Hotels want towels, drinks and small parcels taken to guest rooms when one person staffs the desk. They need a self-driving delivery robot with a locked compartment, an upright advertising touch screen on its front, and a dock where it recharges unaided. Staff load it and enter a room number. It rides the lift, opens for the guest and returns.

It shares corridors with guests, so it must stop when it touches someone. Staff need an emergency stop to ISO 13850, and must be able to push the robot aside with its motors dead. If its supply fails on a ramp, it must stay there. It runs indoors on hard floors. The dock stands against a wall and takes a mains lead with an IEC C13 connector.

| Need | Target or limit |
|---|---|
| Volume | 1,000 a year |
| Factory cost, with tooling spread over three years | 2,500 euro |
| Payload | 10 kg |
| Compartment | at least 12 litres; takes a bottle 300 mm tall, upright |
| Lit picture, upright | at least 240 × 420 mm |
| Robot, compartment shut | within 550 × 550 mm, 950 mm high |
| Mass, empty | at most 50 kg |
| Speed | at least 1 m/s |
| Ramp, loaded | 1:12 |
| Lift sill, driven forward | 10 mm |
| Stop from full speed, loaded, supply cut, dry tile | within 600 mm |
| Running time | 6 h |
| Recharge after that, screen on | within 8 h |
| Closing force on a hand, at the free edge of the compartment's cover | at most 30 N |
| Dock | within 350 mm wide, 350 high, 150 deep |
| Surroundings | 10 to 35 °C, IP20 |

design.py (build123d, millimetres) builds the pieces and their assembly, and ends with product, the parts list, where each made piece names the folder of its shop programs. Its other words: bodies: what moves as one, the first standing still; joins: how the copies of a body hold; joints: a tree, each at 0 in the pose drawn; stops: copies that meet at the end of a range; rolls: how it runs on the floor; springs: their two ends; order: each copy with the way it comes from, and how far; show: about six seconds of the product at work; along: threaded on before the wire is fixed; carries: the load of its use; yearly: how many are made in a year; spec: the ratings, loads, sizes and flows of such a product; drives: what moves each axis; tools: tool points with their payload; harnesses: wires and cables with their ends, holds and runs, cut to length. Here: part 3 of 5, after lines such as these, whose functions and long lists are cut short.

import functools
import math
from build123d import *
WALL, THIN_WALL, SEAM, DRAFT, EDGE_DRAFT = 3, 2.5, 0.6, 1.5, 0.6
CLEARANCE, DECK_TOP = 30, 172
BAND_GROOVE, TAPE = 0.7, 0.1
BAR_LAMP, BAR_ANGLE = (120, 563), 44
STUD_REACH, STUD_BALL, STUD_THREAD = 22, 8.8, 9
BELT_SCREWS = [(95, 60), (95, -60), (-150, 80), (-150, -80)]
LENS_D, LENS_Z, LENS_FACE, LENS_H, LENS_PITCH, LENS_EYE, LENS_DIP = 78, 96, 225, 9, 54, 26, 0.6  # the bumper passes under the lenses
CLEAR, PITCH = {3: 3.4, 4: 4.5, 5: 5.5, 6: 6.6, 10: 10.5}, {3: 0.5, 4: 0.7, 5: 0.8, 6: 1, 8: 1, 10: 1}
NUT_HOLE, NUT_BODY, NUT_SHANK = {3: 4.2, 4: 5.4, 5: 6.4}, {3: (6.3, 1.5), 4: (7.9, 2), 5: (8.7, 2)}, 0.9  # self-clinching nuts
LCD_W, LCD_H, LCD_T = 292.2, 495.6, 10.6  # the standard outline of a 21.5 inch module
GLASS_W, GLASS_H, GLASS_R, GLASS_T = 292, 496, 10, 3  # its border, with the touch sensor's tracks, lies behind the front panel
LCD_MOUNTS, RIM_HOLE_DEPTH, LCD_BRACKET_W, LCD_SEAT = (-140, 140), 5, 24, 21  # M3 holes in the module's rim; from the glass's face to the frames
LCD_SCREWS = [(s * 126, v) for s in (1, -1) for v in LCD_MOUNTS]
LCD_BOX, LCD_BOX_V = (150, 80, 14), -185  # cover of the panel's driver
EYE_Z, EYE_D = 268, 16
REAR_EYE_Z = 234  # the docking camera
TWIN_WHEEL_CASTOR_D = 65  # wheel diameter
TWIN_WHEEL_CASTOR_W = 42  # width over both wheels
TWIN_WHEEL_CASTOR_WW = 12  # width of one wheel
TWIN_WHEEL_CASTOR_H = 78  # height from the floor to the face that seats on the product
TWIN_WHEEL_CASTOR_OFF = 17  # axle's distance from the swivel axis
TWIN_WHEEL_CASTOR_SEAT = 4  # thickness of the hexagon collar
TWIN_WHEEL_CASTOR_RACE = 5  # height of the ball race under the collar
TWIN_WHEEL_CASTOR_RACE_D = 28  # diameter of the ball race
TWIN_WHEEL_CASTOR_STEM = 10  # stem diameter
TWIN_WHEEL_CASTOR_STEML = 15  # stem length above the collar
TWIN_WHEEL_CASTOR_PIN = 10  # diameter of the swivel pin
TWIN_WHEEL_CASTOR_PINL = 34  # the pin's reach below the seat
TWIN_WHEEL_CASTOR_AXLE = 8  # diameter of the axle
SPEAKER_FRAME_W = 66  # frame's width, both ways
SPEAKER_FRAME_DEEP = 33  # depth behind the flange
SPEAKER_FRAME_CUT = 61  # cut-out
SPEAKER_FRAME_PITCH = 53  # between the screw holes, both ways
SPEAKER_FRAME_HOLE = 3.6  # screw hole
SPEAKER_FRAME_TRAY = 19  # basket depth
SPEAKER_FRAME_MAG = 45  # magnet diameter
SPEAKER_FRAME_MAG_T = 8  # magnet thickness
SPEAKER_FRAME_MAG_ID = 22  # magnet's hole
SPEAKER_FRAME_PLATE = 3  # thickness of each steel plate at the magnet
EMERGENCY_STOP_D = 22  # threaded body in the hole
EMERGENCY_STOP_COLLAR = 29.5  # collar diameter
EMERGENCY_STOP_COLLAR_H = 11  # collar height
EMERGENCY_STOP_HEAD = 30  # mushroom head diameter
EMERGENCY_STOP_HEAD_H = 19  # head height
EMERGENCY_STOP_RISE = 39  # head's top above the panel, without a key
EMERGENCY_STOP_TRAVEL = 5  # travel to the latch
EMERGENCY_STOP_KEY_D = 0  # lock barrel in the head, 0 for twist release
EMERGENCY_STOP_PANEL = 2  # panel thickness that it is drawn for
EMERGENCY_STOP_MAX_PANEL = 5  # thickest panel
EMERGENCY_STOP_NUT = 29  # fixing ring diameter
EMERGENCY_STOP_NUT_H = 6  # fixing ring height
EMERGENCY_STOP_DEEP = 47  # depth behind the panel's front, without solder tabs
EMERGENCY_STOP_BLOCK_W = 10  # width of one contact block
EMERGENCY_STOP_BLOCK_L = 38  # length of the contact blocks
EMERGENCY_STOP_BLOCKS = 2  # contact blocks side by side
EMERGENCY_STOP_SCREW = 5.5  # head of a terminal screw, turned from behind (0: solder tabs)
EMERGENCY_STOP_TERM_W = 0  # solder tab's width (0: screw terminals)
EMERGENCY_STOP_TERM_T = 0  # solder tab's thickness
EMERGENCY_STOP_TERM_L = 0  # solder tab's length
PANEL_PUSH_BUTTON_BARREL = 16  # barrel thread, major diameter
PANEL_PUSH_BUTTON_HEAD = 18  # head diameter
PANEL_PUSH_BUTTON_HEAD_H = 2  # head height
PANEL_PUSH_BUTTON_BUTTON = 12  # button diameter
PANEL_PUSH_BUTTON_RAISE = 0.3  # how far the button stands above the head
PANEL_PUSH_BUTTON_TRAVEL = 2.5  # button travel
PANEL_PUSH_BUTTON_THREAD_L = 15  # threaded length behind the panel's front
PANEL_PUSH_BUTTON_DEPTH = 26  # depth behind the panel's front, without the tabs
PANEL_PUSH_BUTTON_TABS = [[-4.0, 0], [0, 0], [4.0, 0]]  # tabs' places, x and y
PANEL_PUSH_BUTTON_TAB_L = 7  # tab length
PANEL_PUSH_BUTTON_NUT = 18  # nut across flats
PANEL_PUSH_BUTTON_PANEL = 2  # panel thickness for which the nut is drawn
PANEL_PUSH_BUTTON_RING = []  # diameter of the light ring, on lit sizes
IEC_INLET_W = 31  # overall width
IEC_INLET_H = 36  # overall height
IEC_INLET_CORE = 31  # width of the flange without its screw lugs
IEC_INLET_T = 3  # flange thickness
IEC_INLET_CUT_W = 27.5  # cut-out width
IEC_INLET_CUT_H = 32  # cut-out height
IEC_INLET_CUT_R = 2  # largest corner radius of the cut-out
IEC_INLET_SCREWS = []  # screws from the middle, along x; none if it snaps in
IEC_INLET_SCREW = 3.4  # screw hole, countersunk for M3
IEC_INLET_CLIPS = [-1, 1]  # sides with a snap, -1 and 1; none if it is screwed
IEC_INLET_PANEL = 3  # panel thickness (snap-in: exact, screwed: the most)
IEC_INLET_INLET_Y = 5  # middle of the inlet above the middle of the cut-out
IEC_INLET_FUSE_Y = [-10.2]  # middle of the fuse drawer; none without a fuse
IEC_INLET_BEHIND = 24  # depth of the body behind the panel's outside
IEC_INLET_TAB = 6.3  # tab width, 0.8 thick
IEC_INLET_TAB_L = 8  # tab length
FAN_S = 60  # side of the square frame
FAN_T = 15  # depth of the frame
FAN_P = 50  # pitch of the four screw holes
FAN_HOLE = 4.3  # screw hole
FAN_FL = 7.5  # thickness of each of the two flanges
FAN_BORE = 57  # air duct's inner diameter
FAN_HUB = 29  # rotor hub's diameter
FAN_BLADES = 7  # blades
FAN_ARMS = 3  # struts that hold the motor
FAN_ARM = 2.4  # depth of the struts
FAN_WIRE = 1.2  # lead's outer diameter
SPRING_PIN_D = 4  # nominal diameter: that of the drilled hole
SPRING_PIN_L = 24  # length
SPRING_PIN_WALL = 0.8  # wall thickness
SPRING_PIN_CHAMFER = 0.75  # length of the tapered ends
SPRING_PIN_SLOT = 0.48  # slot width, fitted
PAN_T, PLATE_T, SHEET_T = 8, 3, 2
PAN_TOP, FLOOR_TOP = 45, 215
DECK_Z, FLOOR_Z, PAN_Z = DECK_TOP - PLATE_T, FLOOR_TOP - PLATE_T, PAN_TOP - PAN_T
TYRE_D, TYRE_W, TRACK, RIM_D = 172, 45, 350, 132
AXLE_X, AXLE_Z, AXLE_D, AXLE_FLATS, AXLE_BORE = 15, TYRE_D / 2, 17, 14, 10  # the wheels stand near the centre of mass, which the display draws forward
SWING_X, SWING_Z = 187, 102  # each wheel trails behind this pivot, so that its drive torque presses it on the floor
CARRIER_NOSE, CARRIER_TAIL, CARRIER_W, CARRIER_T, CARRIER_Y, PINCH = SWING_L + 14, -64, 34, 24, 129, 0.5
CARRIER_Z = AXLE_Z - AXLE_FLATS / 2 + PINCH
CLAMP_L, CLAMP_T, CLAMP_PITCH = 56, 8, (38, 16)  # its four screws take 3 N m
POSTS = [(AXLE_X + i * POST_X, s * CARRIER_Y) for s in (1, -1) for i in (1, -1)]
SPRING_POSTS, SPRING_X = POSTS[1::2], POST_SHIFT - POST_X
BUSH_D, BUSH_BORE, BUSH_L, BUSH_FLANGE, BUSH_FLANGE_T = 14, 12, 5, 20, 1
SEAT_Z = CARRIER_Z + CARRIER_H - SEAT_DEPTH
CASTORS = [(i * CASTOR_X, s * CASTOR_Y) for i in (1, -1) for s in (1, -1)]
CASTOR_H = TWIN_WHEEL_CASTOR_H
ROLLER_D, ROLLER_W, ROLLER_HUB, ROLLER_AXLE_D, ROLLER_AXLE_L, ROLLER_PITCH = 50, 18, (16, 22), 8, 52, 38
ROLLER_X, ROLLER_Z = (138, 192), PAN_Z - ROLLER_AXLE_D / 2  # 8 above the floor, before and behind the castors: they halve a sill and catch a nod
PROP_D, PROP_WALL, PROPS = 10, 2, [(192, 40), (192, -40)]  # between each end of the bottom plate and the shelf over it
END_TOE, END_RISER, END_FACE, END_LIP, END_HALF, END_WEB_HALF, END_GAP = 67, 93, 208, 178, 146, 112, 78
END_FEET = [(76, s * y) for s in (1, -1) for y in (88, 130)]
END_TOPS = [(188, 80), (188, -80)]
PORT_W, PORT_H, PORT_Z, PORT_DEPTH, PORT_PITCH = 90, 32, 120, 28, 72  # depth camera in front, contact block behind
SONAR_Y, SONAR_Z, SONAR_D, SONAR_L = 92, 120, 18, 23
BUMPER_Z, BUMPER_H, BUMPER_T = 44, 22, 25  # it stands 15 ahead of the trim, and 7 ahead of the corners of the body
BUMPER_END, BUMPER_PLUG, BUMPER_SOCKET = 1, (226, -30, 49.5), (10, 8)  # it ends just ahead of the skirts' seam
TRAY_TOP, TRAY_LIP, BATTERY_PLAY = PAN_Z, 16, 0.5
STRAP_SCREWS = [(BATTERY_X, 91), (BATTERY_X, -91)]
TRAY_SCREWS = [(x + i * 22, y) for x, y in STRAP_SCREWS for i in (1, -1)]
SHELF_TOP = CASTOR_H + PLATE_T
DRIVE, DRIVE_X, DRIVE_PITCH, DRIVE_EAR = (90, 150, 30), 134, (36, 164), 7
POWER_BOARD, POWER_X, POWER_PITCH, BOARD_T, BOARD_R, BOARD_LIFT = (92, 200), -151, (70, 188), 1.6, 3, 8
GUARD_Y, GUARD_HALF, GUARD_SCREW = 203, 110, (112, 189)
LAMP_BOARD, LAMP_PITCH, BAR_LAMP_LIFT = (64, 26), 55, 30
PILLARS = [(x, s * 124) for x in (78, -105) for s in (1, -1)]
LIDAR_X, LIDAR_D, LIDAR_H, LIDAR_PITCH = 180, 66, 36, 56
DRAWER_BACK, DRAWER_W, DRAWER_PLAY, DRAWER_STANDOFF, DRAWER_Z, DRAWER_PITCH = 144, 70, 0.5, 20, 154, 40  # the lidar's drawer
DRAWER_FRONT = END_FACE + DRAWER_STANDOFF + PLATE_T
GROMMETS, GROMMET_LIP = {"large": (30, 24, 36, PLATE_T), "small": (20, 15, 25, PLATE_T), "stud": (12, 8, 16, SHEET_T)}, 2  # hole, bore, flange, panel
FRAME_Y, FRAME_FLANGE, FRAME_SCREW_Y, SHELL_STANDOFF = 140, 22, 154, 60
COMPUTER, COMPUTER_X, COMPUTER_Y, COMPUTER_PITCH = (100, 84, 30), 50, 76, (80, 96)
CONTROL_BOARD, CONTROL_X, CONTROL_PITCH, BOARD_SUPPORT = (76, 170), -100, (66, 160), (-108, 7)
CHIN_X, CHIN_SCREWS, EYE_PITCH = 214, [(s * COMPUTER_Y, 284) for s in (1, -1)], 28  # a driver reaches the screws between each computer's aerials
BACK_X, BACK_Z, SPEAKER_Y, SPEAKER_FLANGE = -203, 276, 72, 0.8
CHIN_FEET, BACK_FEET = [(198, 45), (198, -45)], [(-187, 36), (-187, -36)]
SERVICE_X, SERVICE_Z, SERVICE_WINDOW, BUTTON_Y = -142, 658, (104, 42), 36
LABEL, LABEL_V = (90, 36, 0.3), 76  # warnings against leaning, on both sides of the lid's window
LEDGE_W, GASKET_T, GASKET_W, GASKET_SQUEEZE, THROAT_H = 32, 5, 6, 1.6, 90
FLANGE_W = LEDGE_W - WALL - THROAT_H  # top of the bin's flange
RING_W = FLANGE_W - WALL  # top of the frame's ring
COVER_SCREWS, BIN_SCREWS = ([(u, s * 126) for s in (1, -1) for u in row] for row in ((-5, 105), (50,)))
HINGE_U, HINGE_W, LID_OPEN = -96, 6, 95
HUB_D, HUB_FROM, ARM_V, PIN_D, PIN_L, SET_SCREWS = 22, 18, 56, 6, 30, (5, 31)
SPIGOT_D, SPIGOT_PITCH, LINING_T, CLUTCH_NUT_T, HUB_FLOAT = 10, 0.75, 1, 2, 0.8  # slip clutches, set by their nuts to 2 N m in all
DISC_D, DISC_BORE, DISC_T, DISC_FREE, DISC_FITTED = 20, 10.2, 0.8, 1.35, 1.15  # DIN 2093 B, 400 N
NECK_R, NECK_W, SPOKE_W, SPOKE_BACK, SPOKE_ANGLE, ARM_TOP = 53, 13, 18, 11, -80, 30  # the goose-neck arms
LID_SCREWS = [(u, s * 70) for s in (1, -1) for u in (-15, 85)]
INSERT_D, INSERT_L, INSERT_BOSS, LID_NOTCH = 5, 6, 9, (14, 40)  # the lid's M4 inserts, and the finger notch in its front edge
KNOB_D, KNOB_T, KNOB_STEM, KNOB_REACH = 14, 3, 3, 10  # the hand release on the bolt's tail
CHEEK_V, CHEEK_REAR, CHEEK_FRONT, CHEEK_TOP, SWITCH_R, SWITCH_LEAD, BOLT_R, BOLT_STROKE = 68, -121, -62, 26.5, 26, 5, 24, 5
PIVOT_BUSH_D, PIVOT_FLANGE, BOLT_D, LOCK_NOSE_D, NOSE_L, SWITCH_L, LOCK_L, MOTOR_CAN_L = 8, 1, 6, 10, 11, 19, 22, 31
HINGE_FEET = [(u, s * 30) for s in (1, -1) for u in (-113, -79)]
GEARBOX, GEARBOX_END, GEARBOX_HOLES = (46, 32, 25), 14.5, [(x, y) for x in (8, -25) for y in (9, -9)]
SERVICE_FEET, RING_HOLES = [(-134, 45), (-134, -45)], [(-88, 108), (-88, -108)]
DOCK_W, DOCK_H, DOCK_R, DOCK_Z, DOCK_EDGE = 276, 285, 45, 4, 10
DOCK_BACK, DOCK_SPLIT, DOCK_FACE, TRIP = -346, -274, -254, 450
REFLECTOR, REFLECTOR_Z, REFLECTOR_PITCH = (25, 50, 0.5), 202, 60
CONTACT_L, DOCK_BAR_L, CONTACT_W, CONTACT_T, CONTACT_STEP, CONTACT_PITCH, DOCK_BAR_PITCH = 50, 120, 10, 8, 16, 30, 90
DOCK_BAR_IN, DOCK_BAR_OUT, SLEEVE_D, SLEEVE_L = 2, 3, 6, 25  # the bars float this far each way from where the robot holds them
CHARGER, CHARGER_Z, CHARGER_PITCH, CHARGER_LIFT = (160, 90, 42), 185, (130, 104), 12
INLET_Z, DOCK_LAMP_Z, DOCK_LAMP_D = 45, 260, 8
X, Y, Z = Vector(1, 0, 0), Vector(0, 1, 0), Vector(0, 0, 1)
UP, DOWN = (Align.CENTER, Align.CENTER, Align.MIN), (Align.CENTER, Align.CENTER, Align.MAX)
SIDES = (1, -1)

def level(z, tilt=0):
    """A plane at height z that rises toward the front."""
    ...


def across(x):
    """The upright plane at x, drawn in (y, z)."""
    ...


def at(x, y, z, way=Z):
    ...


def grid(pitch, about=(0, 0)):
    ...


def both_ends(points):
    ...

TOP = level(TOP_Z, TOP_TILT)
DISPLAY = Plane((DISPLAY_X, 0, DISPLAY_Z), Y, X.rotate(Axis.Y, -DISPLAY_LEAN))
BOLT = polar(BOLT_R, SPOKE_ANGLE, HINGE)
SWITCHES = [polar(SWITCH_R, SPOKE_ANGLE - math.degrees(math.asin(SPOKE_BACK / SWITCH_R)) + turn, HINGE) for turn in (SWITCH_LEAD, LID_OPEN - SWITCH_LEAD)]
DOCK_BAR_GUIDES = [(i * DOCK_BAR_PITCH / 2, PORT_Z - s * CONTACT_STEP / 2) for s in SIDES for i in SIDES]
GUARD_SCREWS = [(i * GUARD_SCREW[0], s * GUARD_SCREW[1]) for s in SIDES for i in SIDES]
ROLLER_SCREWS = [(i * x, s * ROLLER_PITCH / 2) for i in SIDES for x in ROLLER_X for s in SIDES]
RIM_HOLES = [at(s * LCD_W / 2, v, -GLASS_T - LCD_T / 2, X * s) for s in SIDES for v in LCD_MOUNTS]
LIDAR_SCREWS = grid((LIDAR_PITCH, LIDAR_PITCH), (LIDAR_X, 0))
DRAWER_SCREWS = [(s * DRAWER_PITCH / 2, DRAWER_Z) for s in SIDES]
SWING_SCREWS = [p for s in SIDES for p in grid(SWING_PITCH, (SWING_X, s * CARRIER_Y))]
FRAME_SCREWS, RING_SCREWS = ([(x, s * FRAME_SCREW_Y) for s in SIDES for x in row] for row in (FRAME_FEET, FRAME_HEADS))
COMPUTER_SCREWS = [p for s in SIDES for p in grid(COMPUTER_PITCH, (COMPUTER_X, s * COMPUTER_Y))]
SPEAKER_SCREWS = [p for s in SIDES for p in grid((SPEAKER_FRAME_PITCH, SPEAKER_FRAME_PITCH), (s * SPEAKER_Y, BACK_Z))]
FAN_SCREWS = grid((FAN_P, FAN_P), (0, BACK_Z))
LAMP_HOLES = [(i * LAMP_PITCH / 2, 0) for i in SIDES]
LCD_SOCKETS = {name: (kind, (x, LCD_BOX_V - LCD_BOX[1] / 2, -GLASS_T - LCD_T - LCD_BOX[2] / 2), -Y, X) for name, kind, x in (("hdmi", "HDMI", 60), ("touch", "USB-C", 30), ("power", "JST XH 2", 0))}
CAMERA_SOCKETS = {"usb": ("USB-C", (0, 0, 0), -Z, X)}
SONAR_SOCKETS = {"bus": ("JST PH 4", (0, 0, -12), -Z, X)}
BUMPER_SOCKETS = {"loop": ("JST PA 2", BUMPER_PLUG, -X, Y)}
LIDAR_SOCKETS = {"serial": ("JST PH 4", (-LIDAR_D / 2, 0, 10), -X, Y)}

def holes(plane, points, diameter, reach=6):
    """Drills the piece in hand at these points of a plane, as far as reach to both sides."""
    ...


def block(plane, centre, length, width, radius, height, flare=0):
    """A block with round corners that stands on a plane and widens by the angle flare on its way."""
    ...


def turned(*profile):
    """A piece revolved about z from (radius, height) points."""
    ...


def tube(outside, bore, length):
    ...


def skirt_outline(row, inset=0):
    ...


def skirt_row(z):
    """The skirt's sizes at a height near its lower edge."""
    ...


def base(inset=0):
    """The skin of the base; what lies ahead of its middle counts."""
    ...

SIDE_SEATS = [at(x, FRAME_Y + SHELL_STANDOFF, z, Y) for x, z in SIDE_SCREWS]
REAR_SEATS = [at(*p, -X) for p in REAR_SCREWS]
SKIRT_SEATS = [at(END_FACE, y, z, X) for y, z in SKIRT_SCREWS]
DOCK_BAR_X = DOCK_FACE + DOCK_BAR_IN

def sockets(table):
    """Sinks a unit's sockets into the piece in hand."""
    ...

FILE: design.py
def make_lidar():
    with BuildPart() as lidar:
        add(turned((0, 0), (LIDAR_D / 2, 0), (LIDAR_D / 2, 16), (LIDAR_D / 2 - 2, 17), (LIDAR_D / 2 - 4, LIDAR_H - 2), (LIDAR_D / 2 - 6, LIDAR_H), (0, LIDAR_H)))
        add(block(Plane.XY, (0, 0), LIDAR_D + 1, LIDAR_D + 1, 5, PLATE_T))
        holes(Plane.XY, grid((LIDAR_PITCH, LIDAR_PITCH)), CLEAR[3])
        sockets(LIDAR_SOCKETS)
    return lidar.part


def make_depth_camera():
    with BuildPart() as camera:
        add(block(Plane.XY, (0, 0), PORT_W, PORT_H, 6, PORT_DEPTH))
        holes(level(PORT_DEPTH), [(x, 0) for x in (-28, -8, 10, 28)], 10, 0.6)
        holes(Plane.XY, [(s * PORT_PITCH / 2, 0) for s in SIDES], 4, 8)
        sockets(CAMERA_SOCKETS)
    return camera.part

def make_chin_camera():
    with BuildPart() as camera:
        add(block(Plane.XY, (0, 0), EYE_PITCH + 10, 26, 3, 12))
        Cylinder(EYE_D / 2, 19.5, align=UP)
        holes(level(19.5), [(0, 0)], 9, 0.6)
        holes(Plane.XY, [(s * EYE_PITCH / 2, 0) for s in SIDES], 3)
        sockets(CAMERA_SOCKETS)
    return camera.part


def make_sonar():
    stem, barb = GROMMETS["small"][1] / 2 + 0.25, -GROMMET_LIP - PLATE_T - 3.2
    with BuildPart() as sonar:
        add(turned((0, -12), (stem - 1, -12), (stem + 0.5, barb), (stem, barb), (stem, 0), (SONAR_D / 2, 0), (SONAR_D / 2, SONAR_L - 1), (SONAR_D / 2 - 1, SONAR_L), (0, SONAR_L)))
        sockets(SONAR_SOCKETS)
    return sonar.part


def make_bumper():
    """A hollow rubber profile with a rounded nose, which closes its contact after 3 mm; it runs round the front half of the base."""
    with BuildPart() as edge:
        loft([level(BUMPER_Z + k * BUMPER_H / 2) * skirt_outline(skirt_row(BUMPER_Z), abs(k) * BUMPER_H / 3 - BUMPER_T) for k in (-1, 0, 1)])
        with Locations((BUMPER_END, 0, BUMPER_Z)):
            Box(300, 600, 2 * BUMPER_H, align=(Align.MIN, Align.CENTER, Align.CENTER), mode=Mode.INTERSECT)
        add(base(-TAPE), mode=Mode.SUBTRACT)
        add(block(across(BUMPER_PLUG[0]), BUMPER_PLUG[1:], *BUMPER_SOCKET, 1, 9))  # its socket reaches through the skirt above the bottom plate
        sockets(BUMPER_SOCKETS)
    return edge.part


def make_display_glass():
    return block(Plane.XY, (0, 0), GLASS_W, GLASS_H, GLASS_R, -GLASS_T)


def make_display_panel():
    back = level(-GLASS_T - LCD_T)
    with BuildPart() as panel:
        add(block(back, (0, 0), LCD_W, LCD_H, 4, LCD_T))
        add(block(back, (0, LCD_BOX_V), *LCD_BOX[:2], 3, -LCD_BOX[2]))
        with Locations(*RIM_HOLES):
            Cylinder(1.5, RIM_HOLE_DEPTH, align=DOWN, mode=Mode.SUBTRACT)
        sockets(LCD_SOCKETS)
    return panel.part


def make_lid_gearbox():  # the output shaft lies along z, the motor at -x
    with BuildPart() as gearbox:
        add(block(level(-GEARBOX[2] / 2), (GEARBOX_END - GEARBOX[0] / 2, 0), *GEARBOX[:2], 3, GEARBOX[2]))
        Cylinder(5, GEARBOX[2] + 1.6)
        with Locations(at(GEARBOX_END - GEARBOX[0], 0, 0, -X)):
            Cylinder(12.2, MOTOR_CAN_L, align=UP)
        Hole(PIN_D / 2 + 0.05)
        holes(level(GEARBOX[2] / 2), GEARBOX_HOLES, 3, 5)
    return gearbox.part


def make_lid_motor_shaft():
    with BuildPart() as shaft:
        Cylinder(PIN_D / 2 - 0.03, GEARBOX[2] + 28)
        chamfer(shaft.edges().filter_by(GeomType.CIRCLE), 0.4)
        with Locations(*[(PIN_D / 2, 0, s * (GEARBOX[2] / 2 + 14)) for s in SIDES]):
            Box(1, PIN_D, 22, mode=Mode.SUBTRACT)
    return shaft.part


def hexagon(flats, height, bore=0):
    with BuildPart() as nut:
        with BuildSketch():
            RegularPolygon(flats / 2, 6, major_radius=False)
            if bore:
                Circle(bore / 2, mode=Mode.SUBTRACT)
        extrude(amount=height)
    return nut.part


def make_lid_switch():
    return turned((0, -NOSE_L), (4, -NOSE_L), (4, SWITCH_L), (0, SWITCH_L))


def make_disc_spring():  # as fitted
    return turned((DISC_D / 2, 0), (DISC_D / 2, DISC_T), (DISC_BORE / 2, DISC_FITTED), (DISC_BORE / 2, DISC_FITTED - DISC_T))


def make_clutch_lining():
    return tube(DISC_D, CLEAR[10], LINING_T)


def make_clutch_nut():
    return hexagon(12, CLUTCH_NUT_T, SPIGOT_D)


def make_sleeve(length):
    return tube(SLEEVE_D, 4.3, length)


def make_shell_stud():  # screws into a shell's boss along z
    neck, shoulder, ball = GROMMETS["stud"][1] / 2, GROMMET_LIP - STUD_REACH, -STUD_REACH - SHEET_T - 3
    with BuildPart() as stud:
        add(turned((0, STUD_THREAD), (0, ball), (neck, ball), (neck, 0), (1.75, 0), (1.75, STUD_THREAD - 1), (1, STUD_THREAD)))
        with Locations((0, 0, shoulder)):
            add(hexagon(10, -shoulder))
        with Locations((0, 0, ball - math.sqrt((STUD_BALL / 2) ** 2 - neck ** 2) + 0.1)):
            Sphere(STUD_BALL / 2)
    return stud.part


def make_lock_body():
    return turned((BOLT_D / 2 + 0.05, -NOSE_L), (LOCK_NOSE_D / 2, -NOSE_L), (LOCK_NOSE_D / 2, 0), (8, 0), (8, LOCK_L), (KNOB_STEM / 2 + 0.1, LOCK_L),
                  (KNOB_STEM / 2 + 0.1, 10 + BOLT_STROKE), (BOLT_D / 2 + 0.05, 10 + BOLT_STROKE))


def make_lock_bolt():  # pulled by its knob, it lets the lid be lifted by hand against the slip clutches
    tip, knob = ARM_V - CHEEK_V - PLATE_T - 0.5, LOCK_L + KNOB_REACH
    return turned((0, tip), (BOLT_D / 2 - 0.8, tip), (BOLT_D / 2, tip + 1), (BOLT_D / 2, 10), (KNOB_STEM / 2, 10), (KNOB_STEM / 2, knob), (KNOB_D / 2, knob), (KNOB_D / 2, knob + KNOB_T), (0, knob + KNOB_T))


def make_sill_roller():
    with BuildPart() as roller:
        Cylinder(ROLLER_D / 2, ROLLER_W)
        fillet(roller.edges().filter_by(GeomType.CIRCLE), 4)
        Cylinder(ROLLER_HUB[0] / 2, ROLLER_HUB[1])
        Hole(ROLLER_AXLE_D / 2 + 0.1)
    return roller.part


def make_lid_insert():
    return turned((2, 0), (2, -INSERT_L), (INSERT_D / 2, -INSERT_L), (INSERT_D / 2, 0))


def make_grommet(size):  # the panel lies from z = 0 downward
    hole, bore, flange = (d / 2 for d in GROMMETS[size][:3])
    back = -GROMMETS[size][3]
    return turned((bore, GROMMET_LIP), (bore, back - 3), (hole - 0.5, back - 3), (hole + 0.8, back), (hole, back), (hole, 0), (flange, 0), (flange, GROMMET_LIP))


def make_dock_lamp():
    return turned((0, -18), (DOCK_LAMP_D / 2, -18), (DOCK_LAMP_D / 2, 0), (6, 0), (6, 1), (3, 2.5), (0, 3))


def make_thin_nut():
    return hexagon(13, 4, 8)


def make_slide_bush():
    bore, end = BUSH_BORE / 2 + 0.03, BUSH_FLANGE_T - BUSH_L
    return turned((bore, BUSH_FLANGE_T), (bore, end), (BUSH_D / 2, end), (BUSH_D / 2, 0), (BUSH_FLANGE / 2, 0), (BUSH_FLANGE / 2, BUSH_FLANGE_T))


def make_dock_reflector():
    return block(Plane.XY, (0, 0), *REFLECTOR[:2], 2, REFLECTOR[2])


def make_warning_label():
    return block(Plane.XY, (0, 0), *LABEL[:2], 4, LABEL[2])


def make_board_spacer():
    return hexagon(5.5, BOARD_LIFT, 3)


def make_pivot_bush():
    bore = PIN_D / 2 + 0.03
    return turned((bore, PIVOT_FLANGE), (bore, -PLATE_T), (PIVOT_BUSH_D / 2, -PLATE_T), (PIVOT_BUSH_D / 2, 0), (6, 0), (6, PIVOT_FLANGE))


def make_hinge_pin():
    with BuildPart() as pin:
        Cylinder(PIN_D / 2, PIN_L, align=UP)
        chamfer(pin.edges().filter_by(GeomType.CIRCLE), 0.4)
    return pin.part


def make_standoff(size, length):
    with BuildPart() as standoff:
        add(hexagon({3: 5.5, 4: 7}[size], length))
        Cylinder(size / 2, 2 * size, align=DOWN)
        holes(level(length), [(0, 0)], size, 2 * size)
    return standoff.part


def make_screw(standard, size, length):
    head, high = {"ISO7380": ({6: 10.5}.get(size, 1.9 * size), 0.55 * size), "ISO4762": (10, size), "TAPPING": (6.6, 2.9), "ISO4026": (0, 0)}[standard]
    point = (0.35, 2.8) if standard == "TAPPING" else (0.39 * size, 0.12 * size)
    crest = {"ISO7380": [(head / 2, 0.15 * high), (0.45 * head, 0.4 * high), (0.21 * head, high)], "ISO4762": [(head / 2, 0.9 * high), (0.45 * head, high)],
             "TAPPING": [(head / 2, 0.55 * high), (0.34 * head, high)], "ISO4026": []}[standard]
    with BuildPart() as screw:
        add(turned((0, -length), (point[0], -length), (size / 2, point[1] - length), (size / 2, 0), *([(head / 2, 0)] if head else []), *crest, (0, high)))
        with Locations((0, 0, high - 0.4 * size)):
            add(hexagon(0.6 * size, size), mode=Mode.SUBTRACT)
    return screw.part


def make_lock_nut(size):
    flats, body, height = {10: (16, 8.4, 11.4)}[size]
    with BuildPart() as nut:
        add(hexagon(flats, body))
        add(turned((0, body), (0.47 * flats, body), (0.4 * flats, height), (0, height)))
        Hole(size / 2)
    return nut.part


def make_clinch_nut(size):
    outside, height = NUT_BODY[size]
    return turned((size / 2, height), (size / 2, -NUT_SHANK), (NUT_HOLE[size] / 2, -NUT_SHANK), (NUT_HOLE[size] / 2, 0), (outside / 2, 0), (outside / 2, height))


# ---------------------------------------------------------------- catalogue units
CASTOR_HUB = (TWIN_WHEEL_CASTOR_OFF, TWIN_WHEEL_CASTOR_D / 2 - TWIN_WHEEL_CASTOR_H)


def make_twin_wheel_castor_mount():
    with BuildPart() as mount:
        Cylinder(TWIN_WHEEL_CASTOR_STEM / 2, TWIN_WHEEL_CASTOR_STEML, align=UP)
        chamfer(mount.edges().sort_by(Axis.Z)[-1], 1)
        with Locations((0, 0, -TWIN_WHEEL_CASTOR_SEAT)):
            add(hexagon(19, TWIN_WHEEL_CASTOR_SEAT))
            Cylinder(TWIN_WHEEL_CASTOR_RACE_D / 2, TWIN_WHEEL_CASTOR_RACE, align=DOWN)
        Cylinder(TWIN_WHEEL_CASTOR_PIN / 2, TWIN_WHEEL_CASTOR_PINL, align=DOWN)
    return mount.part


def make_twin_wheel_castor_hood():
    """It lies under the ball race and stays between the wheels, so that a sill meets nothing but the treads."""
    web, top = TWIN_WHEEL_CASTOR_W - 2 * TWIN_WHEEL_CASTOR_WW - 0.6, -TWIN_WHEEL_CASTOR_SEAT - TWIN_WHEEL_CASTOR_RACE - 0.2
    with BuildPart() as hood:
        with BuildSketch(Plane.XZ) as side:
            Polygon((-9, top), (-9, -TWIN_WHEEL_CASTOR_PINL - 5), (CASTOR_HUB[0] + 4, CASTOR_HUB[1] - 15), (CASTOR_HUB[0] + 16, CASTOR_HUB[1]), (9, top), align=None)
            fillet(side.vertices().filter_by(lambda v: v.Y < top - 1), 8)
        extrude(amount=web / 2, both=True)
        with Locations((0, 0, top)):
            Cylinder(TWIN_WHEEL_CASTOR_RACE_D / 2, 3, align=DOWN)
        with Locations(Plane.XZ.location * Pos(*CASTOR_HUB)):
            Cylinder(TWIN_WHEEL_CASTOR_AXLE / 2, TWIN_WHEEL_CASTOR_W - 6)
        holes(Plane.XY, [(0, 0)], TWIN_WHEEL_CASTOR_PIN + 0.2, TWIN_WHEEL_CASTOR_PINL + 0.2)
    return hood.part


def twin_wheel_castor_helper(side):
    face = at(CASTOR_HUB[0], side * TWIN_WHEEL_CASTOR_W / 2, CASTOR_HUB[1], Y * -side)
    with BuildPart() as wheel:
        with Locations(face):
            Cylinder(TWIN_WHEEL_CASTOR_D / 2, TWIN_WHEEL_CASTOR_WW, align=UP)
            fillet(wheel.edges().filter_by(GeomType.CIRCLE), 4)
            add(tube(0.75 * TWIN_WHEEL_CASTOR_D, 0.4 * TWIN_WHEEL_CASTOR_D, 1.5), mode=Mode.SUBTRACT)  # the disc lies in from tread and bearing cap
        with Locations(face * Pos(0, 0, 2.9)):
            Cylinder(TWIN_WHEEL_CASTOR_AXLE / 2 + 0.1, TWIN_WHEEL_CASTOR_WW, align=UP, mode=Mode.SUBTRACT)
    return wheel.part


def make_twin_wheel_castor_left_wheel():
    return twin_wheel_castor_helper(1)


def make_twin_wheel_castor_right_wheel():
    return twin_wheel_castor_helper(-1)


def make_spring_pin_pin():
    with BuildPart() as pin:
        with Locations((0, 0, -SPRING_PIN_L / 2)):
            Cylinder(SPRING_PIN_D / 2, SPRING_PIN_L)
            chamfer(pin.edges().filter_by(GeomType.CIRCLE), SPRING_PIN_CHAMFER, 0.5 * SPRING_PIN_WALL)
            Cylinder(SPRING_PIN_D / 2 - SPRING_PIN_WALL, SPRING_PIN_L, mode=Mode.SUBTRACT)
        with Locations((0, -SPRING_PIN_D / 2, -SPRING_PIN_L / 2)):
            Box(SPRING_PIN_SLOT, SPRING_PIN_D, SPRING_PIN_L, mode=Mode.SUBTRACT)
    return pin.part


def make_speaker_frame_frame():
    a, b = SPEAKER_FRAME_CUT / 2 - 1.5, min(SPEAKER_FRAME_MAG / 2 + 3, SPEAKER_FRAME_CUT / 2 - 2)
    with BuildPart() as frame:
        with BuildSketch(Plane.XZ):  # 0.8 mm sheet, pressed to a bowl
            with BuildLine():
                Polyline((0, -SPEAKER_FRAME_TRAY), (b, -SPEAKER_FRAME_TRAY), (a + 0.9, 0), (a + 0.9, 0.8), (a, 0.8), (b - 0.9, -SPEAKER_FRAME_TRAY + 0.8), (0, -SPEAKER_FRAME_TRAY + 0.8), close=True)
            make_face()
        revolve(axis=Axis.Z)
        with PolarLocations((a + b) / 2, 4):
            with Locations((0, 0, -SPEAKER_FRAME_TRAY * 0.48)):
                Box(12, SPEAKER_FRAME_CUT * 0.42, SPEAKER_FRAME_TRAY * 0.5, mode=Mode.SUBTRACT)  # windows behind the cone
        with BuildSketch():
            with BuildSketch(mode=Mode.PRIVATE) as rounds:
                Circle(SPEAKER_FRAME_W / 2)
                with GridLocations(SPEAKER_FRAME_PITCH, SPEAKER_FRAME_PITCH, 2, 2):
                    Circle(SPEAKER_FRAME_HOLE)
            make_hull(rounds.sketch.edges())
            Circle(a, mode=Mode.SUBTRACT)
            with GridLocations(SPEAKER_FRAME_PITCH, SPEAKER_FRAME_PITCH, 2, 2):
                Circle(SPEAKER_FRAME_HOLE / 2, mode=Mode.SUBTRACT)
        extrude(amount=0.8)
        with Locations((0, 0, -SPEAKER_FRAME_TRAY), (0, 0, -SPEAKER_FRAME_TRAY - SPEAKER_FRAME_PLATE - SPEAKER_FRAME_MAG_T)):
            Cylinder(SPEAKER_FRAME_MAG / 2 - 1, SPEAKER_FRAME_PLATE, align=(Align.CENTER, Align.CENTER, Align.MAX))
        with Locations((0, 0, -SPEAKER_FRAME_TRAY)):
            Cylinder(SPEAKER_FRAME_MAG_ID / 2 - 2, SPEAKER_FRAME_DEEP - SPEAKER_FRAME_TRAY, align=(Align.CENTER, Align.CENTER, Align.MAX))  # the pole
    return frame.part


def make_speaker_frame_magnet():
    with BuildPart() as magnet:
        with Locations((0, 0, -SPEAKER_FRAME_TRAY - SPEAKER_FRAME_PLATE)):
            Cylinder(SPEAKER_FRAME_MAG / 2, SPEAKER_FRAME_MAG_T, align=(Align.CENTER, Align.CENTER, Align.MAX))
            Cylinder(SPEAKER_FRAME_MAG_ID / 2, SPEAKER_FRAME_MAG_T, align=(Align.CENTER, Align.CENTER, Align.MAX), mode=Mode.SUBTRACT)
        chamfer(magnet.edges().filter_by(GeomType.CIRCLE), 0.5)
    return magnet.part


def make_speaker_frame_cone():
    a, c, low, roll = SPEAKER_FRAME_CUT / 2 - 1.5, SPEAKER_FRAME_MAG_ID / 2 - 1.4, -SPEAKER_FRAME_TRAY + 2.5, 0.08 * SPEAKER_FRAME_W
    with BuildPart() as cone:
        with BuildSketch(Plane.XZ):  # edge, half-round roll, cone and dust cap: one curve drawn twice, 0.4 mm apart
            with BuildLine():
                for z in (0.8, 1.2):
                    Line((a + 1.5, z), (a - 0.5, z))
                    ThreePointArc((a - 0.5, z), (a - 0.5 - roll / 2, z + 0.35 * roll), (a - 0.5 - roll, z))
                    Line((a - 0.5 - roll, z), (c, low + z))
                    ThreePointArc((c, low + z), (c / 2, low + z + 0.26 * c), (0, low + z + 0.35 * c))
                Line((a + 1.5, 0.8), (a + 1.5, 1.2))
                Line((0, low + 0.35 * c + 0.8), (0, low + 0.35 * c + 1.2))
            make_face()
        revolve(axis=Axis.Z)
        with BuildSketch(Plane.XY.offset(0.8)):  # the card ring that holds the edge down
            Circle(SPEAKER_FRAME_W / 2 - 0.5)
            Circle(a + 0.5, mode=Mode.SUBTRACT)
            with GridLocations(SPEAKER_FRAME_PITCH, SPEAKER_FRAME_PITCH, 2, 2):
                Circle(SPEAKER_FRAME_HOLE, mode=Mode.SUBTRACT)
        extrude(amount=1.2)
    return cone.part


def make_speaker_frame_terminals():
    inner = SPEAKER_FRAME_MAG / 2 - 0.9
    long = min(SPEAKER_FRAME_CUT / 2 - 0.8, SPEAKER_FRAME_MAG / 2 + 8) - inner  # so that the tags pass the cut-out
    with BuildPart() as terminals:
        with Locations((0, -inner, -SPEAKER_FRAME_TRAY)):
            Box(10, 2.8, 1, align=(Align.CENTER, Align.MAX, Align.MAX))  # fibre board under the bowl's floor
        with Locations((-3, -inner, -SPEAKER_FRAME_TRAY - 1), (3, -inner, -SPEAKER_FRAME_TRAY - 1)):
            Box(2.4, long, 0.5, align=(Align.CENTER, Align.MAX, Align.MAX))
    return terminals.part


def make_emergency_stop_body():
    with BuildPart() as body:
        Cylinder(EMERGENCY_STOP_COLLAR / 2, EMERGENCY_STOP_COLLAR_H, align=(Align.CENTER, Align.CENTER, Align.MIN))
        fillet(body.edges().group_by(Axis.Z)[-1], 1.2)
        Cylinder(EMERGENCY_STOP_D / 2, EMERGENCY_STOP_MAX_PANEL + EMERGENCY_STOP_NUT_H + 2, rotation=(180, 0, 0), align=(Align.CENTER, Align.CENTER, Align.MIN))
        with Locations((0, 0, EMERGENCY_STOP_COLLAR_H)):
            Cylinder(0.41 * EMERGENCY_STOP_D + 0.15, 2 * EMERGENCY_STOP_TRAVEL + 2, mode=Mode.SUBTRACT)  # the head's stem slides here
    return body.part


def make_emergency_stop_head():
    with BuildPart() as head:
        with Locations((0, 0, EMERGENCY_STOP_RISE - EMERGENCY_STOP_HEAD_H / 2)):
            Cylinder(EMERGENCY_STOP_HEAD / 2, EMERGENCY_STOP_HEAD_H)
        fillet(head.edges().group_by(Axis.Z)[-1], 0.5 * EMERGENCY_STOP_HEAD_H)
        fillet(head.edges().group_by(Axis.Z)[0], 1.5)
        with Locations((0, 0, EMERGENCY_STOP_COLLAR_H - 0.8)):
            Cylinder(0.41 * EMERGENCY_STOP_D, EMERGENCY_STOP_RISE - EMERGENCY_STOP_COLLAR_H - 2, align=(Align.CENTER, Align.CENTER, Align.MIN))
        if EMERGENCY_STOP_KEY_D:
            with Locations((0, 0, EMERGENCY_STOP_RISE - 1)):
                Cylinder(EMERGENCY_STOP_KEY_D / 2, 5, align=(Align.CENTER, Align.CENTER, Align.MIN))
            with Locations((0, 0, EMERGENCY_STOP_RISE + 4)):
                Box(2, 0.55 * EMERGENCY_STOP_KEY_D, 6, mode=Mode.SUBTRACT)  # keyway
        else:
            with BuildSketch(Plane.XY.offset(EMERGENCY_STOP_RISE)):  # arrows that show the way to turn
                for a in (0, 120, 240):
                    SlotArc(CenterArc((0, 0), 0.19 * EMERGENCY_STOP_HEAD, a, 60), 0.035 * EMERGENCY_STOP_HEAD)
                    with Locations(Location((0.19 * EMERGENCY_STOP_HEAD * math.cos(math.radians(a)), 0.19 * EMERGENCY_STOP_HEAD * math.sin(math.radians(a)), 0), (0, 0, a + 30))):
                        RegularPolygon(0.07 * EMERGENCY_STOP_HEAD, 3)
            extrude(amount=-0.7, mode=Mode.SUBTRACT)
    return head.part


def make_emergency_stop_nut():
    with BuildPart() as nut:
        with Locations((0, 0, -EMERGENCY_STOP_PANEL - EMERGENCY_STOP_NUT_H / 2)):
            Cylinder(EMERGENCY_STOP_NUT / 2, EMERGENCY_STOP_NUT_H)
            with PolarLocations(EMERGENCY_STOP_NUT / 2, 12):
                Cylinder(0.05 * EMERGENCY_STOP_NUT, EMERGENCY_STOP_NUT_H, mode=Mode.SUBTRACT)
            Cylinder(EMERGENCY_STOP_D / 2, EMERGENCY_STOP_NUT_H, mode=Mode.SUBTRACT)
    return nut.part


def make_emergency_stop_contacts():
    top = -EMERGENCY_STOP_MAX_PANEL - EMERGENCY_STOP_NUT_H - 2
    with BuildPart() as contacts:
        with Locations((0, 0, top - 3)):
            Box(EMERGENCY_STOP_COLLAR, EMERGENCY_STOP_COLLAR, 6)  # coupling on the body's end
        fillet(contacts.edges().filter_by(Axis.Z), 2)
        with Locations((0, 0, (top - 6 - EMERGENCY_STOP_DEEP) / 2)):
            with GridLocations(EMERGENCY_STOP_BLOCK_W, 0, EMERGENCY_STOP_BLOCKS, 1):
                Box(EMERGENCY_STOP_BLOCK_W - 0.3, EMERGENCY_STOP_BLOCK_L, EMERGENCY_STOP_DEEP + top - 6)
        if EMERGENCY_STOP_SCREW:
            with GridLocations(EMERGENCY_STOP_BLOCK_W, EMERGENCY_STOP_BLOCK_L, EMERGENCY_STOP_BLOCKS, 2):
                with Locations((0, 0, 8 - EMERGENCY_STOP_DEEP)):
                    Box(4.5, 12, 4.5, mode=Mode.SUBTRACT)  # the wire goes in at the block's end
            with GridLocations(EMERGENCY_STOP_BLOCK_W, EMERGENCY_STOP_BLOCK_L - 10, EMERGENCY_STOP_BLOCKS, 2):
                with Locations((0, 0, -EMERGENCY_STOP_DEEP)):
                    Cylinder(EMERGENCY_STOP_SCREW / 2 + 0.5, 6, mode=Mode.SUBTRACT)
                with Locations((0, 0, 2.2 - EMERGENCY_STOP_DEEP)):
                    Cylinder(EMERGENCY_STOP_SCREW / 2, 2.4)  # terminal screw, sunk
                with Locations((0, 0, 1 - EMERGENCY_STOP_DEEP)):
                    Box(EMERGENCY_STOP_SCREW, 1, 1.6, mode=Mode.SUBTRACT)
        else:
            with Locations((0, 0, -EMERGENCY_STOP_DEEP - EMERGENCY_STOP_TERM_L / 2)):
                with GridLocations(EMERGENCY_STOP_BLOCK_W, EMERGENCY_STOP_BLOCK_L - 1.6 * EMERGENCY_STOP_TERM_W, EMERGENCY_STOP_BLOCKS, 2):
                    Box(EMERGENCY_STOP_TERM_W, EMERGENCY_STOP_TERM_T, EMERGENCY_STOP_TERM_L)
    return contacts.part


def make_panel_push_button_body():
    with BuildPart() as body:
        with Locations((0, 0, PANEL_PUSH_BUTTON_HEAD_H / 2)):
            Cylinder(PANEL_PUSH_BUTTON_HEAD / 2, PANEL_PUSH_BUTTON_HEAD_H)
        chamfer(body.edges().sort_by(Axis.Z)[-1], 0.8)
        with Locations((0, 0, -PANEL_PUSH_BUTTON_THREAD_L / 2)):
            Cylinder(PANEL_PUSH_BUTTON_BARREL / 2, PANEL_PUSH_BUTTON_THREAD_L)
        with Locations((0, 0, -PANEL_PUSH_BUTTON_DEPTH / 2)):
            Cylinder(PANEL_PUSH_BUTTON_BARREL / 2 - 1, PANEL_PUSH_BUTTON_DEPTH)  # plastic switch block
        with Locations(*[(x, y, -PANEL_PUSH_BUTTON_DEPTH - PANEL_PUSH_BUTTON_TAB_L / 2) for x, y in PANEL_PUSH_BUTTON_TABS]):
            Box(0.5, 2.2 if PANEL_PUSH_BUTTON_BARREL < 14 else 2.8, PANEL_PUSH_BUTTON_TAB_L)
        with Locations(*[Location((x, y, -PANEL_PUSH_BUTTON_DEPTH - PANEL_PUSH_BUTTON_TAB_L + 2), (0, 90, 0)) for x, y in PANEL_PUSH_BUTTON_TABS]):
            Cylinder(0.6, 1, mode=Mode.SUBTRACT)
        for ring in PANEL_PUSH_BUTTON_RING:  # light ring round the button
            with Locations((0, 0, PANEL_PUSH_BUTTON_HEAD_H)):
                Cylinder(ring / 2, 0.5, mode=Mode.SUBTRACT)
        with Locations((0, 0, PANEL_PUSH_BUTTON_HEAD_H - 2.6 - PANEL_PUSH_BUTTON_TRAVEL)):
            Cylinder(PANEL_PUSH_BUTTON_BUTTON / 2 + 0.1, 9, align=(Align.CENTER, Align.CENTER, Align.MIN), mode=Mode.SUBTRACT)
    return body.part


def make_panel_push_button_button():
    with BuildPart() as button:
        with Locations((0, 0, PANEL_PUSH_BUTTON_HEAD_H - 2.5)):
            Cylinder(PANEL_PUSH_BUTTON_BUTTON / 2, 2.5 + PANEL_PUSH_BUTTON_RAISE, align=(Align.CENTER, Align.CENTER, Align.MIN))
        fillet(button.edges().sort_by(Axis.Z)[-1], 0.25)
    return button.part


def make_panel_push_button_nut():
    with BuildPart() as nut:
        with BuildSketch(Plane.XY.offset(-PANEL_PUSH_BUTTON_PANEL)):
            RegularPolygon(PANEL_PUSH_BUTTON_NUT / 2, 6, major_radius=False)
            Circle(PANEL_PUSH_BUTTON_BARREL / 2 + 0.04, mode=Mode.SUBTRACT)
        extrude(amount=-3)
    return nut.part


def make_iec_inlet_inlet():
    floor = IEC_INLET_T - 16.5  # the pins stand on it
    with BuildPart() as inlet:
        with BuildSketch():
            RectangleRounded(IEC_INLET_CORE, IEC_INLET_H, 2)
            for x in IEC_INLET_SCREWS:
                with Locations((x, 0)):
                    Circle(IEC_INLET_W / 2 - abs(x))
            make_hull()
        extrude(amount=IEC_INLET_T)
        with BuildSketch():
            RectangleRounded(IEC_INLET_CUT_W - 0.4, IEC_INLET_CUT_H - 0.4, IEC_INLET_CUT_R + 0.3)
        extrude(amount=-IEC_INLET_BEHIND)
        with BuildSketch(Plane.XY.offset(IEC_INLET_T)):
            with Locations((0, IEC_INLET_INLET_Y)):
                Polygon((-12.3, -8.3), (12.3, -8.3), (12.3, 3.3), (7.3, 8.3), (-7.3, 8.3), (-12.3, 3.3), align=None)
        extrude(amount=-16.5, mode=Mode.SUBTRACT)
        with Locations((-7, IEC_INLET_INLET_Y - 2, floor - 0.5), (7, IEC_INLET_INLET_Y - 2, floor - 0.5), (0, IEC_INLET_INLET_Y + 2, floor - 0.5)):
            Box(2, 4, 15.5, align=(Align.CENTER, Align.CENTER, Align.MIN))
        with Locations((-7, IEC_INLET_INLET_Y - 2, -IEC_INLET_BEHIND), (7, IEC_INLET_INLET_Y - 2, -IEC_INLET_BEHIND), (0, IEC_INLET_INLET_Y + 2, -IEC_INLET_BEHIND)):
            Box(0.8, IEC_INLET_TAB, 2 * IEC_INLET_TAB_L)
        for x in IEC_INLET_SCREWS:
            with Locations((x, 0, IEC_INLET_T)):
                CounterSinkHole(IEC_INLET_SCREW / 2, 3.2)
        for side in IEC_INLET_CLIPS:  # snaps that spring out behind the panel
            with BuildSketch(Plane.XZ):
                Polygon((side * (IEC_INLET_CUT_W / 2 - 0.5), -IEC_INLET_PANEL - 0.1), (side * (IEC_INLET_CUT_W / 2 + 1), -IEC_INLET_PANEL - 0.1), (side * (IEC_INLET_CUT_W / 2 - 0.5), -IEC_INLET_PANEL - 7), align=None)
            extrude(amount=4, both=True)
        for y in IEC_INLET_FUSE_Y:
            with BuildSketch(Plane.XY.offset(IEC_INLET_T)):
                with Locations((0, y)):
                    Rectangle(24, 8)
                    Rectangle(23, 7, mode=Mode.SUBTRACT)
                with Locations((0, y + 3)):
                    Rectangle(7, 2)  # notch to pull the drawer out
            extrude(amount=-1.5, mode=Mode.SUBTRACT)
    return inlet.part


def make_fan_frame():
    with BuildPart() as frame:
        with BuildSketch(Plane.XY, Plane.XY.offset(FAN_T - FAN_FL)):
            RectangleRounded(FAN_S, FAN_S, (FAN_S - FAN_P) * 0.42)
        extrude(amount=FAN_FL)
        with Locations((0, 0, FAN_T / 2)):
            Cylinder(FAN_S / 2 - 0.2, FAN_T)
            Cylinder(FAN_BORE / 2, FAN_T, mode=Mode.SUBTRACT)
        with Locations((0, 0, FAN_ARM / 2)):
            Cylinder(FAN_HUB / 2, FAN_ARM)  # motor's base, with the circuit board inside
        reach = (FAN_BORE + 1 - FAN_HUB) / 2 + 1
        for k in range(FAN_ARMS):
            with Locations(Location((0, 0, 0), (0, 0, 360 / FAN_ARMS * k - 90)) * Location((FAN_HUB / 2 - 1 + reach / 2, 0, FAN_ARM / 2))):
                Box(reach, 2 * FAN_WIRE + 1.4, FAN_ARM)
        with Locations(*[(x, y, FAN_T / 2) for x in (-FAN_P / 2, FAN_P / 2) for y in (-FAN_P / 2, FAN_P / 2)]):
            Cylinder(FAN_HOLE / 2, FAN_T, mode=Mode.SUBTRACT)
        with Locations((0, -FAN_HUB / 2 + 1 - FAN_S / 2, FAN_WIRE / 2)):
            Box(2 * FAN_WIRE + 0.1, FAN_S, FAN_WIRE + 0.1, mode=Mode.SUBTRACT)  # the leads' channel, out through the flange
    return frame.part


def make_fan_rotor():
    low, high = FAN_ARM + 0.4, FAN_T - 0.5
    tall, tip = high - low - 0.8, FAN_BORE / 2 - 0.012 * FAN_S - 0.1
    with BuildPart() as blade:
        for r, lean in ((FAN_HUB / 2 - 0.6, 48), (tip + 2, 28)):
            c, s = math.cos(math.radians(lean)), math.sin(math.radians(lean))
            half = tall / s / 2 * 0.94
            with BuildSketch(Plane((r, 0, (low + high) / 2), (0, c, s), (1, 0, 0))):
                with BuildLine():
                    ThreePointArc((-half, 0), (0, half * 0.14 + 0.5 + FAN_S / 150), (half, 0))
                    ThreePointArc((half, 0), (0, half * 0.14), (-half, 0))
                make_face()
        loft()
        with Locations((0, 0, (low + high) / 2)):
            Cylinder(tip, high - low, mode=Mode.INTERSECT)
    with BuildPart() as rotor:
        with Locations((0, 0, (low + high) / 2)):
            Cylinder(FAN_HUB / 2, high - low)
        fillet(rotor.edges().group_by(Axis.Z)[-1], FAN_HUB * 0.04)
        for k in range(FAN_BLADES):
            add(blade.part.rotate(Axis.Z, 360 / FAN_BLADES * k))
    return rotor.part


def make_fan_leads():
    start, end = -FAN_HUB / 2 + 0.9, -FAN_S / 2 - 12  # the first 12 mm of about 300
    with BuildPart() as leads:
        with Locations(*[Location((x, (start + end) / 2, FAN_WIRE / 2), (90, 0, 0)) for x in (-FAN_WIRE / 2, FAN_WIRE / 2)]):
            Cylinder(FAN_WIRE / 2 - 0.02, start - end)
    return leads.part


# ---------------------------------------------------------------- where the copies stand
def facing(x, y, z, way, row=Y):
    return Plane((x, y, z), row, way).location


def on_top(u, v, w, way=Z):
    return TOP.location * facing(u, v, w, way, X if way.Z else Z)


def on_plate(points, z, way=Z):
    return [at(x, y, z, way) for x, y in points]


def lifted(places, height):
    return [place * Pos(0, 0, height) for place in places]


def both_sides(seats):
    return [at(p.position.X, s * p.position.Y, p.position.Z, Y * s) for s in SIDES for p in seats]


ENDS = [Rot(0, 0, 0), Rot(0, 0, 180)]
WHEELS = [facing(AXLE_X, s * TRACK / 2, AXLE_Z, Y * s, X) for s in SIDES]

CARRIERS = [Pos(AXLE_X, s * CARRIER_Y, CARRIER_Z) for s in SIDES]
SPRING_SEATS = [Pos(AXLE_X + SPRING_X, s * CARRIER_Y, SEAT_Z) for s in SIDES]
SWINGS = [at(SWING_X, s * CARRIER_Y, SWING_Z, Y * s) for s in SIDES]
ROLLERS = [facing(i * x, 0, ROLLER_Z, Y, X) for i in SIDES for x in ROLLER_X]
LENSES = [facing(0, s * LENS_FACE, LENS_Z, Y * s, X * s) for s in SIDES]
LCD_BRACKETS = [DISPLAY.location * Pos(0, v) * side for side in ENDS for v in LCD_MOUNTS]
CASTOR_SEATS = [Pos(x, y, CASTOR_H) * Rot(0, 0, 180) for x, y in CASTORS]
CASTOR_AXLES = [(x - TWIN_WHEEL_CASTOR_OFF, y, TWIN_WHEEL_CASTOR_D / 2) for x, y in CASTORS]
SONAR_SEATS = [facing(i * END_FACE, s * SONAR_Y, SONAR_Z, X * i) for i in SIDES for s in SIDES]
SONARS = lifted(SONAR_SEATS, 2)
FRONT_PORT, REAR_PORT = (facing(i * END_FACE, 0, PORT_Z, X * i) for i in SIDES)
DRIVE_AT = Pos(DRIVE_X, 0, SHELF_TOP)
COMPUTERS = [Pos(COMPUTER_X, s * COMPUTER_Y, FLOOR_TOP) for s in SIDES]
EYE_AT, REAR_EYE_AT = facing(CHIN_X, 0, EYE_Z, X), facing(BACK_X, 0, REAR_EYE_Z, -X)
LIDAR_AT = Pos(LIDAR_X, 0, DECK_TOP)
STOP_AT = facing(SERVICE_X, 0, SERVICE_Z, -X)
BUTTONS = [facing(SERVICE_X, s * BUTTON_Y, SERVICE_Z, -X) for s in SIDES]
FAN_AT = facing(BACK_X + SHEET_T, 0, BACK_Z, X, -Y)
SPEAKERS = [facing(BACK_X, s * SPEAKER_Y, BACK_Z, -X) for s in SIDES]
LAMPS = [facing(0, s * (GUARD_Y + SHEET_T + BOARD_LIFT), LENS_Z, Y * s, X * s) for s in SIDES]
LAMPS += [facing(BAR_LAMP[0], s * (FRAME_Y + BAR_LAMP_LIFT), BAR_LAMP[1], Y * s, X.rotate(Axis.Y, -BAR_ANGLE) * s) for s in SIDES]
LID_MOTOR_AT = on_top(HINGE_U, 0, HINGE_W, Y)
HINGE_SIDES = [on_top(HINGE_U, 0, HINGE_W, Y * s) for s in SIDES]
SWITCHES_AT = [on_top(u, CHEEK_V + PLATE_T, w, Y) for u, w in SWITCHES]
LOCK_AT = on_top(BOLT[0], -CHEEK_V - PLATE_T, BOLT[1], -Y)
CHARGER_AT = facing(DOCK_BACK + WALL + CHARGER_LIFT, 0, CHARGER_Z, X)
INLET_AT = Pos(DOCK_SPLIT, -DOCK_W / 2, INLET_Z) * Rot(0, 0, -DRAFT) * facing(-IEC_INLET_CUT_H / 2 - 0.1, 0, 0, -Y, Z)
DOCK_LAMP_AT = facing(DOCK_FACE, 0, DOCK_LAMP_Z, X)
CONTACT_SEATS = [REAR_PORT * p for p in on_plate(grid((CONTACT_PITCH, CONTACT_STEP)), PORT_DEPTH, -Z)]
DOCK_BAR_SEATS = [at(DOCK_BAR_X, y, z, -X) for y, z in DOCK_BAR_GUIDES]

POWER_POSTS = on_plate(grid(POWER_PITCH, (POWER_X, 0)), SHELF_TOP)
CONTROL_POSTS = on_plate(grid(CONTROL_PITCH, (CONTROL_X, 0)), FLOOR_TOP)
HUB_LAMP_POSTS = [[lamp * Pos(x, y, -BOARD_LIFT) for x, y in LAMP_HOLES] for lamp in LAMPS[:2]]
BAR_LAMP_POSTS = [lamp * Pos(x, y, -BAR_LAMP_LIFT) for lamp in LAMPS[2:] for x, y in LAMP_HOLES]
COVER_POSTS = [on_top(u, v, RING_W) for u, v in COVER_SCREWS]

# The machine screws and set screws carry a locking patch, which their standard names leave out
SCREWS = {"Screw M3x6": ("ISO7380", 3, 6), "Screw M4x8": ("ISO7380", 4, 8), "Screw M4x10": ("ISO7380", 4, 10), "Screw M4x12": ("ISO7380", 4, 12),
          "Screw M4x16": ("ISO7380", 4, 16), "Screw M4x20": ("ISO7380", 4, 20), "Screw M4x30": ("ISO7380", 4, 30), "Screw M5x8": ("ISO7380", 5, 8), "Screw M5x16": ("ISO7380", 5, 16),
          "Screw M5x50": ("ISO7380", 5, 50), "Screw M6x16": ("ISO7380", 6, 16), "Clamp screw": ("ISO4762", 6, 20), "Set screw": ("ISO4026", 4, 8), "Tapping screw": ("TAPPING", 3.5, 13)}
STANDOFFS = {"Board standoff": (3, BOARD_LIFT), "Lamp standoff": (3, BAR_LAMP_LIFT), "Shell standoff": (4, SHELL_STANDOFF), "Drawer standoff": (4, DRAWER_STANDOFF)}
FASTENERS = {  # what is fastened: by what, and where
    "end feet": ("Screw M5x16", on_plate(both_ends(END_FEET), PAN_Z, -Z)),
    "end tops": ("Screw M5x8", on_plate(both_ends(END_TOPS), DECK_TOP)),
    "frame feet": ("Screw M5x8", on_plate(FRAME_SCREWS, FLOOR_TOP + SHEET_T)),
    "ring": ("Screw M5x8", [on_top(u, v, RING_W - PLATE_T - SHEET_T, -Z) for u, v in RING_SCREWS]),
    "swing brackets": ("Screw M5x8", on_plate(SWING_SCREWS, CASTOR_H, -Z)),
    "props": ("Screw M5x50", on_plate(both_ends(PROPS), PAN_Z, -Z)),
    "rollers": ("Screw M4x16", on_plate(ROLLER_SCREWS, PAN_TOP)),
    "post feet": ("Screw M6x16", on_plate(POSTS, PAN_Z, -Z)),
    "post tops": ("Screw M6x16", on_plate(POSTS, DECK_TOP)),
    "pillar feet": ("Screw M6x16", on_plate(PILLARS, DECK_Z, -Z)),
    "pillar tops": ("Screw M6x16", on_plate(PILLARS, FLOOR_TOP)),
    "cover posts": ("Screw M6x16", [on_top(u, v, RING_W - PLATE_T, -Z) for u, v in COVER_SCREWS]),
    "top cover": ("Screw M6x16", [on_top(u, v, LEDGE_W) for u, v in COVER_SCREWS]),
    **{f"axle {k}": ("Clamp screw", [place * p for p in on_plate(grid(CLAMP_PITCH), -PINCH - CLAMP_T, -Z)]) for k, place in enumerate(CARRIERS, 1)},
    "strap": ("Screw M4x12", on_plate(STRAP_SCREWS, PAN_Z, -Z)),
    "tray": ("Screw M4x16", on_plate(TRAY_SCREWS, TRAY_TOP - SHEET_T, -Z)),
    "guards": ("Screw M4x12", on_plate(GUARD_SCREWS, PAN_Z, -Z)),
    "drive": ("Screw M4x10", on_plate(grid(DRIVE_PITCH, (DRIVE_X, 0)), CASTOR_H, -Z)),
    "drawer": ("Screw M4x10", [at(DRAWER_FRONT, y, z, X) for y, z in DRAWER_SCREWS]),
    "belt": ("Screw M4x8", on_plate(BELT_SCREWS, DECK_TOP + THIN_WALL)),
    "chin bracket": ("Screw M4x8", on_plate(CHIN_FEET, FLOOR_TOP + SHEET_T)),
    "back bracket": ("Screw M4x8", on_plate(BACK_FEET, FLOOR_TOP + SHEET_T)),
    "service plate": ("Screw M4x8", [on_top(u, v, RING_W) for u, v in SERVICE_FEET]),
    "lid": ("Screw M4x8", [on_top(u, v, ARM_TOP - PLATE_T, -Z) for u, v in LID_SCREWS]),
    "depth camera": ("Screw M4x8", [at(END_FACE - PLATE_T, s * PORT_PITCH / 2, PORT_Z, -X) for s in SIDES]),
    "contacts": ("Screw M4x8", lifted(CONTACT_SEATS, WALL)),
    "skirts": ("Screw M4x8", [end * p for end in ENDS for p in lifted(SKIRT_SEATS, WALL)]),
    "display": ("Screw M4x8", [DISPLAY.location * p for p in on_plate(LCD_SCREWS, -LCD_SEAT - SHEET_T, -Z)]),
    "display rim": ("Screw M3x6", [DISPLAY.location * p for p in lifted(RIM_HOLES, SHEET_T)]),
    "motor bracket": ("Screw M4x10", [on_top(u, v, RING_W + PLATE_T + SHEET_T) for u, v in HINGE_FEET[:2]]),
    "hinge": ("Screw M4x8", [on_top(u, v, RING_W + PLATE_T) for u, v in HINGE_FEET[2:]]),
    "bin": ("Screw M4x8", [on_top(u, v, FLANGE_W) for u, v in BIN_SCREWS]),
    "shells": ("Screw M4x8", lifted(both_sides(SIDE_SEATS), WALL)),
    "rear panel": ("Screw M4x8", lifted(REAR_SEATS, WALL)),
    "dock bars": ("Screw M4x30", lifted(DOCK_BAR_SEATS, SLEEVE_L)),
    "fan": ("Screw M4x20", [at(BACK_X + SHEET_T + FAN_T, y, z, X) for y, z in FAN_SCREWS]),
    "power board": ("Screw M3x6", lifted(POWER_POSTS, BOARD_LIFT + BOARD_T)),
    "power posts": ("Screw M3x6", on_plate(grid(POWER_PITCH, (POWER_X, 0)), CASTOR_H, -Z)),
    "control board": ("Screw M3x6", lifted(CONTROL_POSTS, BOARD_LIFT + BOARD_T)),
    **{f"hub lamp {k}": ("Screw M3x6", lifted(posts, BOARD_LIFT + BOARD_T)) for k, posts in enumerate(HUB_LAMP_POSTS, 1)},
    "bar lamps": ("Screw M3x6", lifted(BAR_LAMP_POSTS, BAR_LAMP_LIFT + BOARD_T)),
    "lidar": ("Screw M3x6", on_plate(LIDAR_SCREWS, DECK_TOP + PLATE_T)),
    "computers": ("Screw M3x6", on_plate(COMPUTER_SCREWS, FLOOR_TOP + SHEET_T)),
    "speakers": ("Screw M3x6", [at(BACK_X - SPEAKER_FLANGE, y, z, -X) for y, z in SPEAKER_SCREWS]),
    "chin camera": ("Screw M3x6", [at(CHIN_X - SHEET_T, s * EYE_PITCH / 2, EYE_Z, -X) for s in SIDES]),
